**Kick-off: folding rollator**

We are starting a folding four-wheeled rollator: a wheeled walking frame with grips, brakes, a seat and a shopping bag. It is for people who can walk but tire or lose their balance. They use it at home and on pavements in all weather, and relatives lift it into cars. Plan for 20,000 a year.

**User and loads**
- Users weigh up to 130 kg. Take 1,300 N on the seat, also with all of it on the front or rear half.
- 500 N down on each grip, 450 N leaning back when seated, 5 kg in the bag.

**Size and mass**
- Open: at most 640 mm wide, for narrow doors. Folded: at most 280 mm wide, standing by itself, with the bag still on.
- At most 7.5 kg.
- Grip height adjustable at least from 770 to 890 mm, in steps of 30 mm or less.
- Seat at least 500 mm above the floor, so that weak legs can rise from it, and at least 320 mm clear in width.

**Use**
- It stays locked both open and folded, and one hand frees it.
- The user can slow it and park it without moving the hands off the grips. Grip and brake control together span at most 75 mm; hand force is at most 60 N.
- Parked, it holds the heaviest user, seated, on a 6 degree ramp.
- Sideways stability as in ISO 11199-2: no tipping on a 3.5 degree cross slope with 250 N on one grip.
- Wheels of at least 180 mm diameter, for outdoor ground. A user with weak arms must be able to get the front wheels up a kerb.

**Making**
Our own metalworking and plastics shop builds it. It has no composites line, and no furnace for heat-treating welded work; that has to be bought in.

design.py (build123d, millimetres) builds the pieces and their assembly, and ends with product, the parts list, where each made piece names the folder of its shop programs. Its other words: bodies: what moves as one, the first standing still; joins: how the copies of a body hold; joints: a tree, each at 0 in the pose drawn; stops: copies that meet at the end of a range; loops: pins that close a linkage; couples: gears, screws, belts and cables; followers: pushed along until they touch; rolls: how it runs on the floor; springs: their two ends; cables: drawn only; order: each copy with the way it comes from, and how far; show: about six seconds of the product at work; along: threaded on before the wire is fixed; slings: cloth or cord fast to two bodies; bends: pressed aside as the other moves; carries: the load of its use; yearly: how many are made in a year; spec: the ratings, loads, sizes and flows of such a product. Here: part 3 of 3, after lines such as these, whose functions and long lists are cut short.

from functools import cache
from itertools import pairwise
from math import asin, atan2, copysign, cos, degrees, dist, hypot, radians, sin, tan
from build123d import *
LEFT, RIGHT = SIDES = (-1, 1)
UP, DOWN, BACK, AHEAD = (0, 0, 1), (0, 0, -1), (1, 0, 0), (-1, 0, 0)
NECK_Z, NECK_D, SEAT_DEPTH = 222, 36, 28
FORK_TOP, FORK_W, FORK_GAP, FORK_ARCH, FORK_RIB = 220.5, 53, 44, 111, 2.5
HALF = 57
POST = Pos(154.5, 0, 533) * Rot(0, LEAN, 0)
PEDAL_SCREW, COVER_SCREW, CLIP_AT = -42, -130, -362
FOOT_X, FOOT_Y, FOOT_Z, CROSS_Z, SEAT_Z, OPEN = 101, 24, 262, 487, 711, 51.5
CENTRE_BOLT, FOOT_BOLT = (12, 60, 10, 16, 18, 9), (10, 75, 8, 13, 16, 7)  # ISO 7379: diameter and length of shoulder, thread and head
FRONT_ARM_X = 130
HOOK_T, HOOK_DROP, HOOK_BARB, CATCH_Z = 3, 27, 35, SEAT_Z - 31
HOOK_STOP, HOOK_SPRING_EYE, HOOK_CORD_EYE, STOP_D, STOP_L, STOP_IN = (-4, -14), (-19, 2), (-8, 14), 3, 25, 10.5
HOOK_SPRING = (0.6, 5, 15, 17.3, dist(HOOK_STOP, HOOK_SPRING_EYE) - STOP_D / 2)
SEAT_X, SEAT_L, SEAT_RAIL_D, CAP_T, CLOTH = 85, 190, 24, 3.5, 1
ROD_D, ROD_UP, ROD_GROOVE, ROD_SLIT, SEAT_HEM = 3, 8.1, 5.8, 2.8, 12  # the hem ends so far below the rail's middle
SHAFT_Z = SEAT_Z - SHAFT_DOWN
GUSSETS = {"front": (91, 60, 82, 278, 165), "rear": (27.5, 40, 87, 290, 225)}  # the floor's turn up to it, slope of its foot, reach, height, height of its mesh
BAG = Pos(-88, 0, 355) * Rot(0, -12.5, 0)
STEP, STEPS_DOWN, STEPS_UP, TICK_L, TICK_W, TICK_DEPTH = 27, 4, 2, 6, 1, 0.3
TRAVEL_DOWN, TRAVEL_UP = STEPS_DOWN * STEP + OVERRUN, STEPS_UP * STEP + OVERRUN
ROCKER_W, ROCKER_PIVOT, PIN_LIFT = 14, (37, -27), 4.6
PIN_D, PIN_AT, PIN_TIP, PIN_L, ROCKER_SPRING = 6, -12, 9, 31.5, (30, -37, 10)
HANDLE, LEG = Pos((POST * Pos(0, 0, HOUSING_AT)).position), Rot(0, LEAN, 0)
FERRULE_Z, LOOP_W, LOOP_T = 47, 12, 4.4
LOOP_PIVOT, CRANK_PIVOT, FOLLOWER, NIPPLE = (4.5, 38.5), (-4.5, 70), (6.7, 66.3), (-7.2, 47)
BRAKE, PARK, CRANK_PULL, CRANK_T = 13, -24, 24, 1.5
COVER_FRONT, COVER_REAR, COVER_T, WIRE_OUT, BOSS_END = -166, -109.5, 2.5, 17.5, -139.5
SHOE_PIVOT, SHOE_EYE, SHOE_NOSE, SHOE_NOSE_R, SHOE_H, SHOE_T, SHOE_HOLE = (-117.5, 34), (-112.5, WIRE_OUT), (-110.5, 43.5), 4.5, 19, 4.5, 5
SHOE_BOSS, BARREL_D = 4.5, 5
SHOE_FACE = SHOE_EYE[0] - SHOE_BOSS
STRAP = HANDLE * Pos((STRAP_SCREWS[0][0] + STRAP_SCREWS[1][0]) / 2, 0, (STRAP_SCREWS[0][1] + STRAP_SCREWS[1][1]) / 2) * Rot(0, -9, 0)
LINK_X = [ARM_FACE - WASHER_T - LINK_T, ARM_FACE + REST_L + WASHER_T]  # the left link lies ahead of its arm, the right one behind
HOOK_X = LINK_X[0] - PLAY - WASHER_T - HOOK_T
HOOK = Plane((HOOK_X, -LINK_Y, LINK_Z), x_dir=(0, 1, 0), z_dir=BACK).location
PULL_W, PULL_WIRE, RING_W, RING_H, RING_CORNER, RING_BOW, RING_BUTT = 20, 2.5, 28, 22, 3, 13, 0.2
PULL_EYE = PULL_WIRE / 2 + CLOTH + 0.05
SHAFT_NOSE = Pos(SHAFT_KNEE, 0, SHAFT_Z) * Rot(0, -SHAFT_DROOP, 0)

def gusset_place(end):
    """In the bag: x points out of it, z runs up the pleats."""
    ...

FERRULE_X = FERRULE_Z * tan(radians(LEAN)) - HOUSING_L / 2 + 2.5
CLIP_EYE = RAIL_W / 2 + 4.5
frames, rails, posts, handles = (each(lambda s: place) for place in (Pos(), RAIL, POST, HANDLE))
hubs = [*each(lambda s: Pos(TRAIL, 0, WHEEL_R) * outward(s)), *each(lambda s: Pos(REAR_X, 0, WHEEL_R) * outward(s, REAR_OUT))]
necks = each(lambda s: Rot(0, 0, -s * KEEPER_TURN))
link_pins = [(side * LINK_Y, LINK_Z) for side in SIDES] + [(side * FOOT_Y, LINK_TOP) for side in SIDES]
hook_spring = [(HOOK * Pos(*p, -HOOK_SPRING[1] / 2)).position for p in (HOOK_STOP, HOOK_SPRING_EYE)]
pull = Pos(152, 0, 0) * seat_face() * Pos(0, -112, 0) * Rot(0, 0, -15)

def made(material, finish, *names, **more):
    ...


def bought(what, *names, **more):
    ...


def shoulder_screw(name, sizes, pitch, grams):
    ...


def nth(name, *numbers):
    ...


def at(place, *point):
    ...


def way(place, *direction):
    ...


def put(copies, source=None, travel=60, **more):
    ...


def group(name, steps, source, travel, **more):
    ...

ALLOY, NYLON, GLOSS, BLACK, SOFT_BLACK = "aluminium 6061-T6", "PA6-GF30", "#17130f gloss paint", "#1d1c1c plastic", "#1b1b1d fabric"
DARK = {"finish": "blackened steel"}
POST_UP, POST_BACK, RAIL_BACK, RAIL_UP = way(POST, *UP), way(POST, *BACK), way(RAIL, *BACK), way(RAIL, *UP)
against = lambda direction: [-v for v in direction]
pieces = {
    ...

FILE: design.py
    **made("PC", "#eee6e0 plastic", "Reflector"),
    **made("foam", "#222224 rubber", "Tyre"),  # firm microcellular polyurethane, 65 Shore A
    **made("rubber EPDM", "#2e2e30 rubber", "Left grip", "Right grip"),
    **made("TPE", "#8d9196 rubber", "Loop pad"),
    **made("fabric", SOFT_BLACK, "Seat", "Bag", "Front gusset", "Rear gusset", "Bag tab", "Inner binding", "Outer binding"),
    **made("fabric", SOFT_BLACK, "Back strap"),  # cloth, foam and stiffener as one laminate
    **made("fabric", "#b3182c fabric", "Pull strap"),

    **bought("BEARING 608", "Wheel bearing inner", "Wheel bearing outer"),
    **bought("BEARING 6001", "Swivel bearing inner", "Swivel bearing outer"),
    **bought("ISO7380 M5x20", "Caster screw", **DARK),  # with thread lock
    **bought("flanged plain bush 10 x 12 x 12", "Bush", material="acetal (POM)", finish=BLACK, grams=1),
    **bought("ribbed plug for tube 24 x 4", "Tube plug", material="HDPE", finish=BLACK, grams=1),
    **bought("axle barrel 8 x 53 M6", "Front axle", material="steel C45", **DARK, grams=20,
             threads=[{"male": False, "d": 6, "pitch": 1, "from": [0, 0, 0.5 - FORK_W], "to": [0, 0, 16 - FORK_W]}]),
    **bought("ISO7380 M6x12", "Front axle screw", **DARK),  # with thread lock
    **bought("ISO7380 M6x16", "Bracket screw", **DARK),  # with thread lock
    **bought("ISO7380 M8x70", "Rear axle"),
    **shoulder_screw("Centre bolt", CENTRE_BOLT, 1.5, 80),  # greased; its bores are free of paint
    **shoulder_screw("Foot bolt", FOOT_BOLT, 1.25, 60),
    **bought("ISO4762 M6x80", "Hook bolt", **DARK),
    **bought("ISO7380 M6x70", "Rest bolt", **DARK),
    **bought("ISO7380 M6x40", "Short link bolt", **DARK),
    **bought("ISO7380 M6x45", "Catch bolt", **DARK),
    **bought("spacer sleeve 6.4 x 18 x 10", "Catch sleeve", material="acetal (POM)", finish=BLACK, grams=3),
    **bought("thick washer 8.4 x 16 x 4", "Foot washer", material="mild steel S235", **DARK, grams=5),
    **bought("ISO7380 M4x20", "Clamp screw", **DARK),
    **bought("ISO7380 M4x16", "Strap screw"),
    **bought("TAPPING 4.8x19", "Pedal screw"),
    **bought("TAPPING 3.5x9.5", "Cover screw", **DARK),
    **bought("ISO7380 M4x6", "Collar screw", **DARK),
    **bought("DIN1587 M8", "Dome nut"),  # drawn up on its bolt's shoulder, with thread lock
    **bought("ISO7040 M8", "Axle nut"),
    **bought("ISO7040 M10", "Centre nut"),
    **bought("ISO7040 M6", "Link nut", "Catch nut", **DARK),
    **bought("ISO10511 M4", "Strap nut"),
    **bought("ISO10511 M4", "Clamp nut", **DARK),
    **bought("ISO4035 M6", "Adjuster nut"),
    **bought("ISO7089 M8", "Axle washer"),
    **bought("ISO7089 M10", "Centre washer"),
    **bought("NYLON M12", "Friction washer", finish=BLACK),
    **bought("NYLON M6", "Link washer", finish=BLACK),
    **bought("DIN137 M12", "Wave washer"),
    **bought("RIVET 4x5", "Tab rivet"),
    **bought("RIVET 4x34", "Housing rivet", **DARK),
    **bought("solid pin ISO 8734 4 x 26", "Height lever pin", "Loop pin", "Crank pin", "Shoe pin", material="stainless steel 420", finish="stainless steel", grams=2.5),
    **bought("solid pin ISO 8734 3 x 8", "Follower", material="stainless steel 420", finish="stainless steel", grams=0.5),
    **bought("grooved pin DIN 1469 3 x 25 with neck", "Hook stop", material="stainless steel 303", finish="stainless steel", grams=1.4),
    **bought("spring pin ISO 8752 3 x 12", "Shaft pin", material="spring steel", finish="steel", grams=0.5),
    **bought("spring pin ISO 8752 2.5 x 13", "Connecting pin", material="spring steel", finish="steel", grams=0.4),
    **bought("barrel nipple 4 x 12 of the brake wire", "Wire nipple", material="zinc", finish="zinc", grams=1),
    **bought("barrel nipple 5 x 14 with pinch screw, for 1.5 mm wire", "Wire clamp", material="brass C360", finish="nickel", grams=2.5),
    **bought("polyester tape 15 x 0.3, sold by the metre", "Seat tape", material="fabric", finish=SOFT_BLACK, grams=2),
    **bought("ferrule for 5 mm brake sheath", "Ferrule", material="brass C260", finish="nickel", grams=0.6),
    **bought("hollow adjusting screw M6 x 16", "Adjuster", material="brass C360", finish="nickel", grams=6,
             threads=[{"male": True, "d": 6, "pitch": 1, "from": [0, 0, 4], "to": [0, 0, -12]}]),
}
gussets, tapes = ["Front gusset-1", "Rear gusset-1"], nth("Seat tape", 1, 2)
bodies = {"left frame": [], "front arm": ["Front arm-1", *nth("Cross pad", 1, 2)], "rear arm": ["Rear arm-1", *nth("Cross pad", 3, 4)], "hook": ["Fold hook-1"]}

bodies["front arm"] += ["Centre bolt-1", "Friction washer-1", "Wave washer-1", "Centre washer-1", "Centre nut-1", "Catch sleeve-1", "Catch bolt-1", "Catch nut-1"]
bodies["front arm"] += ["Seat-1", *tapes, "Pull strap-1", "Pull ring-1", "Bag-1", *gussets]
joins, joints, stops, loops, couples, followers, springs, cables, side_steps = [], [], [], [], [], [], [], [], {}

CABLE_BOW = [(110, 70, 772), (25, 78, 678), (-58, 80, 520), (-52, 78, 378), (70, 76, 271)]


def wheel_steps(n, out):
    """Wheel n: the tyre is moulded on, and a bearing goes in from each side."""
    joins.extend([[f"Tyre-{n}", f"Wheel centre-{n}", "overmould"], *[[ring, f"Wheel centre-{n}", "press"] for ring in nth("Wheel bearing outer", n, n + 4)]])
    return [put(nth("Wheel centre", n)), put(nth("Tyre", n), in_place="poured"), put(nth("Wheel bearing inner", n) + nth("Wheel bearing outer", n), against(out), 20),
            put(nth("Hub spacer", n), out, 30), put(nth("Wheel bearing inner", n + 4) + nth("Wheel bearing outer", n + 4), out, 20)]

for i, (side, hand) in enumerate(zip(SIDES, ("left", "right")), 1):
    one = lambda *names: [f"{name}-{i}" for name in names]
    two = lambda *names: [copy for name in names for copy in nth(name, i, i + 2)]
    wheel = lambda n: [*nth("Wheel centre", n), *nth("Tyre", n), *nth("Wheel bearing outer", n, n + 4)]
    axle = lambda n: [*nth("Hub spacer", n), *nth("Wheel bearing inner", n, n + 4)]
    head, cover, grip = (f"{hand.title()} {name}-1" for name in ("head", "brake cover", "grip"))
    frame, handle, fork, loop, crank, shoe, lever, pin = (f"{hand} {name}" for name in ("frame", "handle", "fork", "brake", "crank", "shoe", "height lever", "lock pin"))
    top_arm, foot_arm = ("front arm", "rear arm")[::-side]
    post, rail, held = posts[i - 1], rails[i - 1], handles[i - 1]
    out, inside = (0, side, 0), (0, -side, 0)
    rivets = nth("Tab rivet", i, i + 2, i + 4, i + 6)

    bodies[top_arm] += [*one("Seat rail", "Front cap", "Rear cap", "Tube plug", "Short link bolt"), *nth("Link washer", i + 2), *nth("Link nut", i + 2)]
    bodies[foot_arm] += one("Foot bolt", "Foot washer", "Dome nut")
    bodies |= {
        frame: [head, cover, *axle(i + 2), *two("Bracket screw", "Bush", "Swivel bearing outer"),
                *one("Rail", "Upright", "Seat rest", "Bracket", "Pedal", "Pedal screw", "Axle spacer", "Axle washer", "Rear axle", "Axle nut", "Link washer", "Link nut", "Collar",
                     "Collar screw", "Reflector", "Height lever pin", "Height spring", "Cable clip", "Cover screw", "Adjuster", "Adjuster nut", "Shoe pin", "Brake spring", "Stem spacer", "Caster screw")],
        fork: [*one("Fork", "Stem", "Front axle", "Front axle screw"), *two("Swivel bearing inner", "Fork spacer"), *axle(i)],
        f"{hand} front wheel": wheel(i),
        f"{hand} rear wheel": wheel(i + 2) + one("Hub cap"),
        f"{hand} link": one("Link"),
        f"{hand} seat edge": one("Seat rod"),
        f"{hand} bag shaft": one("Bag shaft", "Shaft pin", "Shaft tip") + two("Bag tab") + rivets,
        handle: [grip, *one("Handle tube", "Stopper", "Housing", "Housing rivet", "Loop pin", "Crank pin", "Ferrule", "Clamp", "Strap arm", "Strap plate"),
                 *two("Clamp screw", "Clamp nut", "Strap screw", "Strap nut")],
        loop: one("Brake loop", "Loop pad"),
        crank: two("Crank plate") + one("Follower", "Roller", "Wire nipple"),
        shoe: one("Brake shoe", "Wire clamp"),
        lever: one("Height lever"),
        pin: one("Lock pin", "Connecting pin"),
    }
    # Side frames and cross arms are TIG welded in T4, and each weldment is aged to T6 after welding (8 h at 175 C), before it is painted
    joins += [[head, f"Rail-{i}", "weld"], [head, f"Upright-{i}", "weld"], [*one("Seat rest", "Upright"), "weld"], [f"{top_arm.capitalize()}-1", f"Seat rail-{i}", "weld"],
              *[[pad, f"{top_arm.capitalize()}-1", "weld"] for pad in nth("Cross pad", 2 * i - 1, 2 * i)],
              *[[*one(*pair), "overmould"] for pair in (("Fork", "Stem"), ("Loop pad", "Brake loop"))],
              *[[*one(*pair), "press"] for pair in (("Front cap", "Seat rail"), ("Rear cap", "Seat rail"), ("Shaft tip", "Bag shaft"), ("Cable clip", "Rail"), ("Shaft pin", "Bag shaft"),
                                                    ("Height lever pin", "Collar"), ("Connecting pin", "Lock pin"), ("Loop pin", "Housing"), ("Crank pin", "Housing"), ("Ferrule", "Housing"))],
              *[[copy, into, "press"] for copies, into in ((two("Bush"), f"Bracket-{i}"), (two("Swivel bearing outer"), head), (one("Hub cap"), f"Wheel centre-{i + 2}"),
                                                           (one("Shoe pin"), cover), (one("Tube plug"), f"{top_arm.capitalize()}-1"),
                                                           (two("Crank plate"), f"Follower-{i}")) for copy in copies],
              [*one("Reflector", "Collar"), "glue"], [grip, f"Housing-{i}", "glue"], [*one("Clamp", "Handle tube"), "clamp"], [*one("Stopper", "Handle tube"), "snap"]]

    hinge = lambda name, on, point, axis, moves=None, **more: {"name": name, "type": "hinge", "on": on, "moves": moves or name, "at": list(point), "axis": list(axis), **more}
    joints += [
        hinge(f"{hand} swivel", frame, (0, side * HALF, NECK_Z), UP, fork, after={"fold": OPEN}),
        hinge(f"{hand} front wheel", fork, hubs[i - 1].position, (0, 1, 0)),
        hinge(f"{hand} rear wheel", frame, hubs[i + 1].position, (0, 1, 0)),
        hinge(f"{hand} link", frame, (LINK_X[i - 1], *link_pins[i - 1]), BACK),
        hinge(f"{hand} seat edge", top_arm, (SEAT_X + SEAT_L / 2, side * FOOT_Y, SEAT_Z + ROD_UP), (side, 0, 0)),  # the sleeve rolls in its groove as the cloth draws taut
        hinge(f"{hand} bag shaft", top_arm, (SEAT_X, side * FOOT_Y, SHAFT_Z), (side, 0, 0), after={"fold": OPEN}),
        {"name": f"{hand} height", "type": "slide", "on": frame, "moves": handle, "at": list(post.position), "axis": POST_UP, "range": [-TRAVEL_DOWN, TRAVEL_UP],
         "after": {"fold": OPEN, pin: PIN_LIFT}, "holds_by": one("Lock pin", "Handle tube")},
        hinge(lever, frame, at(post, ROCKER_PIVOT[0], 0, ROCKER_PIVOT[1]), (0, 1, 0)),
        {"name": pin, "type": "slide", "on": frame, "moves": pin, "at": at(post, PIN_TIP, 0, PIN_AT), "axis": POST_BACK, "range": [0, PIN_LIFT],
         "holds_by": one("Height spring", "Height lever")},
        hinge(loop, handle, at(held * LEG, LOOP_PIVOT[0], 0, LOOP_PIVOT[1]), (0, -1, 0), range=[PARK, BRAKE], holds_by=one("Roller", "Brake loop")),
        hinge(crank, handle, at(held * LEG, CRANK_PIVOT[0], 0, CRANK_PIVOT[1]), (0, -1, 0), range=[0, CRANK_PULL + 6]),
        hinge(shoe, frame, at(rail, SHOE_PIVOT[0], side * SHOE_PIVOT[1], 0), [-side * v for v in RAIL_UP]),
    ]
    loops += [{"between": [f"{hand} link", top_arm], "at": [LINK_X[i - 1], *link_pins[i + 1]], "axis": BACK},
              {"between": [lever, pin], "type": "slot", "at": at(post, ROCKER_PIVOT[0], 0, PIN_AT), "axis": [0, 1, 0], "along": POST_UP}]
    followers += [{"joint": crank, "between": one("Roller", "Brake loop"), "toward": -1}]
    couples += [{"follows": shoe, "drive": crank, "ratio": dist(CRANK_PIVOT, NIPPLE) / dist(SHOE_PIVOT, SHOE_EYE), "cable": True}]
    stops += [{"joint": f"{hand} height", "at": -TRAVEL_DOWN, "between": [f"Stopper-{i}", head]},
              {"joint": f"{hand} height", "at": TRAVEL_UP, "between": one("Stopper", "Collar")},
              *[{"joint": pin, "at": end, "between": one("Height lever", "Collar")} for end in (0, PIN_LIFT)],
              {"joint": loop, "at": PARK, "between": one("Brake loop", "Housing")}]
    springs += [{"copy": f"Height spring-{i}", "from": [frame, at(post, ROCKER_SPRING[0], 0, ROCKER_SPRING[1])], "to": [lever, at(post, ROCKER_SPRING[0] + ROCKER_SPRING[2], 0, ROCKER_SPRING[1])]},
                {"copy": f"Brake spring-{i}", "from": [frame, at(rail, BOSS_END, side * WIRE_OUT, 0)], "to": [shoe, at(rail, SHOE_FACE, side * WIRE_OUT, 0)]}]
    bow = [Vector(at(held, FERRULE_X - 4, 0, FERRULE_Z)), *[Vector(x, side * y, z) for x, y, z in CABLE_BOW], Vector(at(rail, CLIP_AT, side * CLIP_EYE, 0))]
    sheath = [[handle, list(bow[0]), AHEAD], *[[handle if b.Z > SEAT_Z else frame, list(b), list((c - a).normalized())] for a, b, c in zip(bow, bow[1:], bow[2:])],
              [frame, list(bow[-1]), RAIL_BACK], [frame, at(rail, COVER_FRONT - 10, side * WIRE_OUT, 0), RAIL_BACK]]
    cables += [{"d": 4.5, "finish": "black rubber", "through": sheath},
               {"d": 1.5, "finish": "steel", "through": [[crank, at(held * LEG, NIPPLE[0], 0, NIPPLE[1]), AHEAD], *sheath, [shoe, at(rail, SHOE_EYE[0] + BARREL_D / 2, side * WIRE_OUT, 0), RAIL_BACK]]}]

    caster = [*wheel_steps(i, out), put(nth("Fork spacer", i), out, 20), put(nth("Fork spacer", i + 2), inside, 20),  # the wheel stays in its nest until the axle holds both spacers
              *group(fork, [put(one("Stem")), put(one("Fork"), DOWN, 30)], UP, 120), put(one("Front axle"), out), put(one("Front axle screw"), inside, 20)]
    brake = [put([cover]), put(one("Brake spring"), RAIL_BACK), put(one("Brake shoe"), RAIL_BACK, 20), put(one("Shoe pin"), RAIL_UP, 30), put(one("Wire clamp"), RAIL_UP, 30),
             put(one("Adjuster nut"), against(RAIL_BACK), 10), put(one("Adjuster"), against(RAIL_BACK), 20)]
    crank_steps = [put(nth("Crank plate", i)), put(one("Follower"), (0, 1, 0), 15), put(one("Roller"), (0, 1, 0), 15), put(nth("Crank plate", i + 2), (0, 1, 0), 15)]
    housing = [put(one("Housing")), *group(crank, crank_steps, against(POST_UP), 90), put(one("Wire nipple"), POST_BACK, 35),
               *group(loop, [put(one("Brake loop")), put(one("Loop pad"), in_place="poured")], POST_BACK, 60, aside={copy: way(POST, 0, 0, 6) for copy in bodies[crank]}),
               put(one("Loop pin", "Crank pin"), out, 30), put(one("Ferrule"), AHEAD, 10), put([grip], BACK, 135)]
    handle_steps = [put(one("Handle tube")), put(one("Collar"), against(POST_UP), 140), put(one("Reflector"), out, 10), put(one("Stopper"), against(POST_UP)), put(one("Clamp"), POST_UP, 70),
                    *group(f"{hand} housing", housing, POST_UP, 40), put(one("Housing rivet"), POST_BACK, 40),
                    put(two("Clamp screw"), out, 30), put(one("Strap arm"), inside, 20), put(two("Clamp nut"), inside, 15)]
    side_steps[side] = [
        put([head]), put(one("Rail"), RAIL_BACK, 40), put(one("Upright"), POST_UP, 20), put(one("Seat rest"), inside, 20),
        put(nth("Swivel bearing inner", i + 2) + nth("Swivel bearing outer", i + 2), DOWN, 35), put(one("Stem spacer"), DOWN, 30), put(one("Swivel bearing inner", "Swivel bearing outer"), DOWN, 15),
        *group(f"{hand} caster", caster, DOWN, 40), put(one("Caster screw"), way(necks[i - 1], *BACK), 25),
        put(one("Bracket"), inside, 20), put(two("Bracket screw"), inside, 30), put(nth("Bush", i), AHEAD, 20), put(nth("Bush", i + 2), BACK, 20),
        put(one("Cable clip"), RAIL_BACK, 390), *group(f"{hand} wheel brake", brake, RAIL_BACK, 220), put(one("Cover screw"), against(RAIL_UP), 15),
        put(one("Pedal"), RAIL_BACK, 90), put(one("Pedal screw", "Axle washer"), inside, 25), put(one("Rear axle"), inside, 75), put(one("Axle spacer"), out, 55),
        *group(f"{hand} rear wheel", wheel_steps(i + 2, out), out, 50), put(one("Axle nut"), out, 20), put(one("Hub cap"), out, 20),
        *group(handle, handle_steps, POST_UP, 140), put(one("Collar screw"), against(POST_BACK), 15), put(one("Height spring"), POST_BACK, 30),
        *group(lever, [put(one("Height lever")), put(one("Lock pin"), against(POST_BACK), 40), put(one("Connecting pin"), out, 20)], POST_BACK, 45), put(one("Height lever pin"), out, 35)]

bodies["left frame"] += ["Hook bolt-1", "Hook stop-1", "Hook spring-1", "Link washer-5"]
bodies["right frame"] += ["Rest bolt-1"]
joints[:0] = [hinge("fold", "left frame", (FOOT_X, -FOOT_Y, FOOT_Z), AHEAD, "rear arm", range=[0, OPEN], lifted=True, after={"hook": HOOK_DROP}, holds_by=["Fold hook-1", "Centre bolt-1"]),
              hinge("hook", "left frame", HOOK.position, AHEAD, range=[0, HOOK_DROP], holds_by=["Hook spring-1", "Fold hook-1"]),
              hinge("cross", "rear arm", (FRONT_ARM_X, 0, CROSS_Z), BACK, "front arm"),
              hinge("right foot", "front arm", (FOOT_X, FOOT_Y, FOOT_Z), AHEAD, "right frame")]
stops += [{"joint": "fold", "at": OPEN, "between": ["Seat rail-1", "Seat rest-1"]}, *[{"joint": "hook", "at": end, "between": ["Fold hook-1", "Hook stop-1"]} for end in (0, HOOK_DROP)]]
springs += [{"copy": "Hook spring-1", "from": ["left frame", list(hook_spring[1] + (hook_spring[0] - hook_spring[1]).normalized() * HOOK_SPRING[4])], "to": ["hook", list(hook_spring[1])]}]
cables += [{"d": 2, "finish": SOFT_BLACK, "through": [["front arm", at(pull, 0, -RING_H, PULL_EYE), DOWN], ["front arm", [HOOK_X, -FOOT_Y / 3, SEAT_Z - 160], AHEAD],
                                                      ["hook", at(HOOK, *HOOK_CORD_EYE, -4), DOWN], ["hook", at(HOOK, *HOOK_CORD_EYE, HOOK_T), BACK]]}]  # lifting the seat frees the hook
bindings = nth("Inner binding", 1, 2) + nth("Outer binding", 1, 2)
joins += [["Pull strap-1", "Seat-1", "sew"], ["Pull ring-1", "Pull strap-1", "linked"], ["Hook stop-1", "Seat rest-1", "press"],
          *[[copy, cloth, "sew"] for sewn, cloth in ((bindings, "Back strap-1"), (tapes, "Seat-1"), (gussets, "Bag-1")) for copy in sewn]]

seat = [put(["Seat-1"]), put(tapes, DOWN, 20), put(nth("Seat rod", 1, 2), BACK, 200), *group("pull", [put(["Pull ring-1"]), put(["Pull strap-1"], in_place="threaded")], (0, -1, 0), 10)]
bag = [put(["Bag-1"]), *[put([copy], way(BAG * gusset_place(end), *UP), 320) for copy, end in zip(gussets, GUSSETS)], put(nth("Bag tab", 1, 2, 3, 4), UP, 40), put(nth("Tab rivet", 1, 3, 5, 7), (0, -1, 0), 10), put(nth("Tab rivet", 2, 4, 6, 8), (0, 1, 0), 10)]
arm = lambda name, n: [put([name]), put(nth("Seat rail", n), UP, 20), put(nth("Cross pad", 2 * n - 1), AHEAD, 20), put(nth("Cross pad", 2 * n), BACK, 20)]
brace = [*arm("Front arm-1", 1), *group("rear arm", arm("Rear arm-1", 2), BACK, 80), put(["Friction washer-1"], DOWN, 40), put(["Centre bolt-1"], AHEAD, 85),
         *[put([copy], BACK, 25) for copy in ("Wave washer-1", "Centre washer-1", "Centre nut-1")],
         put(["Catch sleeve-1"], AHEAD, 15), put(["Catch bolt-1"], AHEAD, 50), put(["Catch nut-1"], BACK, 15),
         *group("seat", seat, BACK, 200), put(nth("Rear cap", 1, 2), BACK, 20), put(nth("Tube plug", 1, 2), DOWN, 15),
         *[step for n in (1, 2) for step in group(f"bag shaft {n}", [put(nth("Bag shaft", n)), put(nth("Front cap", n), BACK, 40), put(nth("Shaft pin", n), UP, 15)], AHEAD, 40)]]
strap = [put(["Back strap-1"]), *[put([copy], source, 60) for copy, source in zip(bindings, (way(STRAP, *UP), way(STRAP, *DOWN)) * 2)]]
order = [
    *side_steps[LEFT], *group("brace", brace, (0, 1, 0), 120), *group("right side", side_steps[RIGHT], (0, 1, 0), 120),
    put(nth("Foot bolt", 1, 2), BACK, 95), put(nth("Foot washer", 1, 2), AHEAD, 15), put(nth("Dome nut", 1, 2), AHEAD, 15),
    put(["Rest bolt-1"], AHEAD, 75), put(["Hook stop-1"], AHEAD, 15), put(nth("Link washer", 1, 3), AHEAD, 10), put(["Link-1"], AHEAD, 10), put(["Link washer-5"], AHEAD, 10), put(["Fold hook-1"], AHEAD, 15),
    put(["Hook bolt-1", "Short link bolt-1"], AHEAD, 85), put(nth("Link nut", 1, 3), BACK, 12), put(["Hook spring-1"], AHEAD, 10),
    put(nth("Link washer", 2, 4), BACK, 10), put(["Link-2"], BACK, 10), put(["Short link bolt-2"], BACK, 50), put(["Link nut-4"], AHEAD, 20), put(["Link nut-2"], BACK, 15),
    *group("bag", bag, None, 0, along="Bag shaft-1"), put(nth("Shaft tip", 1, 2), way(SHAFT_NOSE, *AHEAD), 15),
    *group("back strap", strap, AHEAD, 80), put(["Strap plate-1"], (0, -1, 0), 10), put(["Strap plate-2"], (0, 1, 0), 10),
    put(nth("Strap screw", 1, 3), (0, -1, 0), 25), put(nth("Strap screw", 2, 4), (0, 1, 0), 25), put(nth("Strap nut", 1, 3), (0, 1, 0), 10), put(nth("Strap nut", 2, 4), (0, -1, 0), 10),
]
both = lambda name, value: {f"left {name}": value, f"right {name}": value}

product = {
    "name": "Folding rollator",
    "yearly": 20000,
    "pieces": pieces, "bodies": bodies, "joins": joins, "joints": joints, "stops": stops, "loops": loops, "couples": couples, "followers": followers,
    "springs": springs, "cables": cables, "order": order,
    "slings": [*[[copy, "left seat edge", "right seat edge"] for copy in ("Seat-1", *tapes)], *[[copy, "left bag shaft", "right bag shaft"] for copy in ("Bag-1", *gussets)],
               *[[copy, "left handle", "right handle"] for copy in ("Back strap-1", *bindings)]],
    "bends": [[copy, "Seat rail-2"] for copy in ("Seat-1", *tapes)],  # the rail draws the cloth aside as the brace opens
    "rolls": {"along": list(AHEAD), "wheels": [[f"{hand} {end} wheel", f"Tyre-{n}"] for n, (end, hand) in enumerate(((e, h) for e in ("front", "rear") for h in ("left", "right")), 1)]},
    "carries": [{"on": ["Seat-1"], "newtons": 1300}, {"on": ["Left grip-1", "Right grip-1"], "newtons": 1000}, {"on": ["Bag-1"], "newtons": 50}],
    "spec": {"grams": 6350, "loads": [{"on": f"{hand} grip-1", "newtons": 500, "way": DOWN} for hand in ("Left", "Right")],
             "work": [{"drive": f"{hand} brake", "by": "hand", "out": f"{hand} shoe", "travel": 30, "newtons": 80 * (SHOE_NOSE[1] - SHOE_PIVOT[1])} for hand in ("left", "right")]},
    "show": [{"move": {"hook": HOOK_DROP}, "seconds": 0.3},
             {"move": {"fold": OPEN, **both("bag shaft", OPEN), **both("seat edge", -33)}, "seconds": 2},
             {"move": {"hook": 0}, "seconds": 0.2},
             {"move": {"roll": 300}, "seconds": 1.5},
             {"move": both("brake", BRAKE), "seconds": 0.5},
             {"move": both("brake", PARK), "seconds": 0.8},
             {"move": both("lock pin", PIN_LIFT), "seconds": 0.3},
             {"move": both("height", STEPS_UP * STEP), "seconds": 0.8},
             {"move": both("lock pin", 0), "seconds": 0.3}],
}
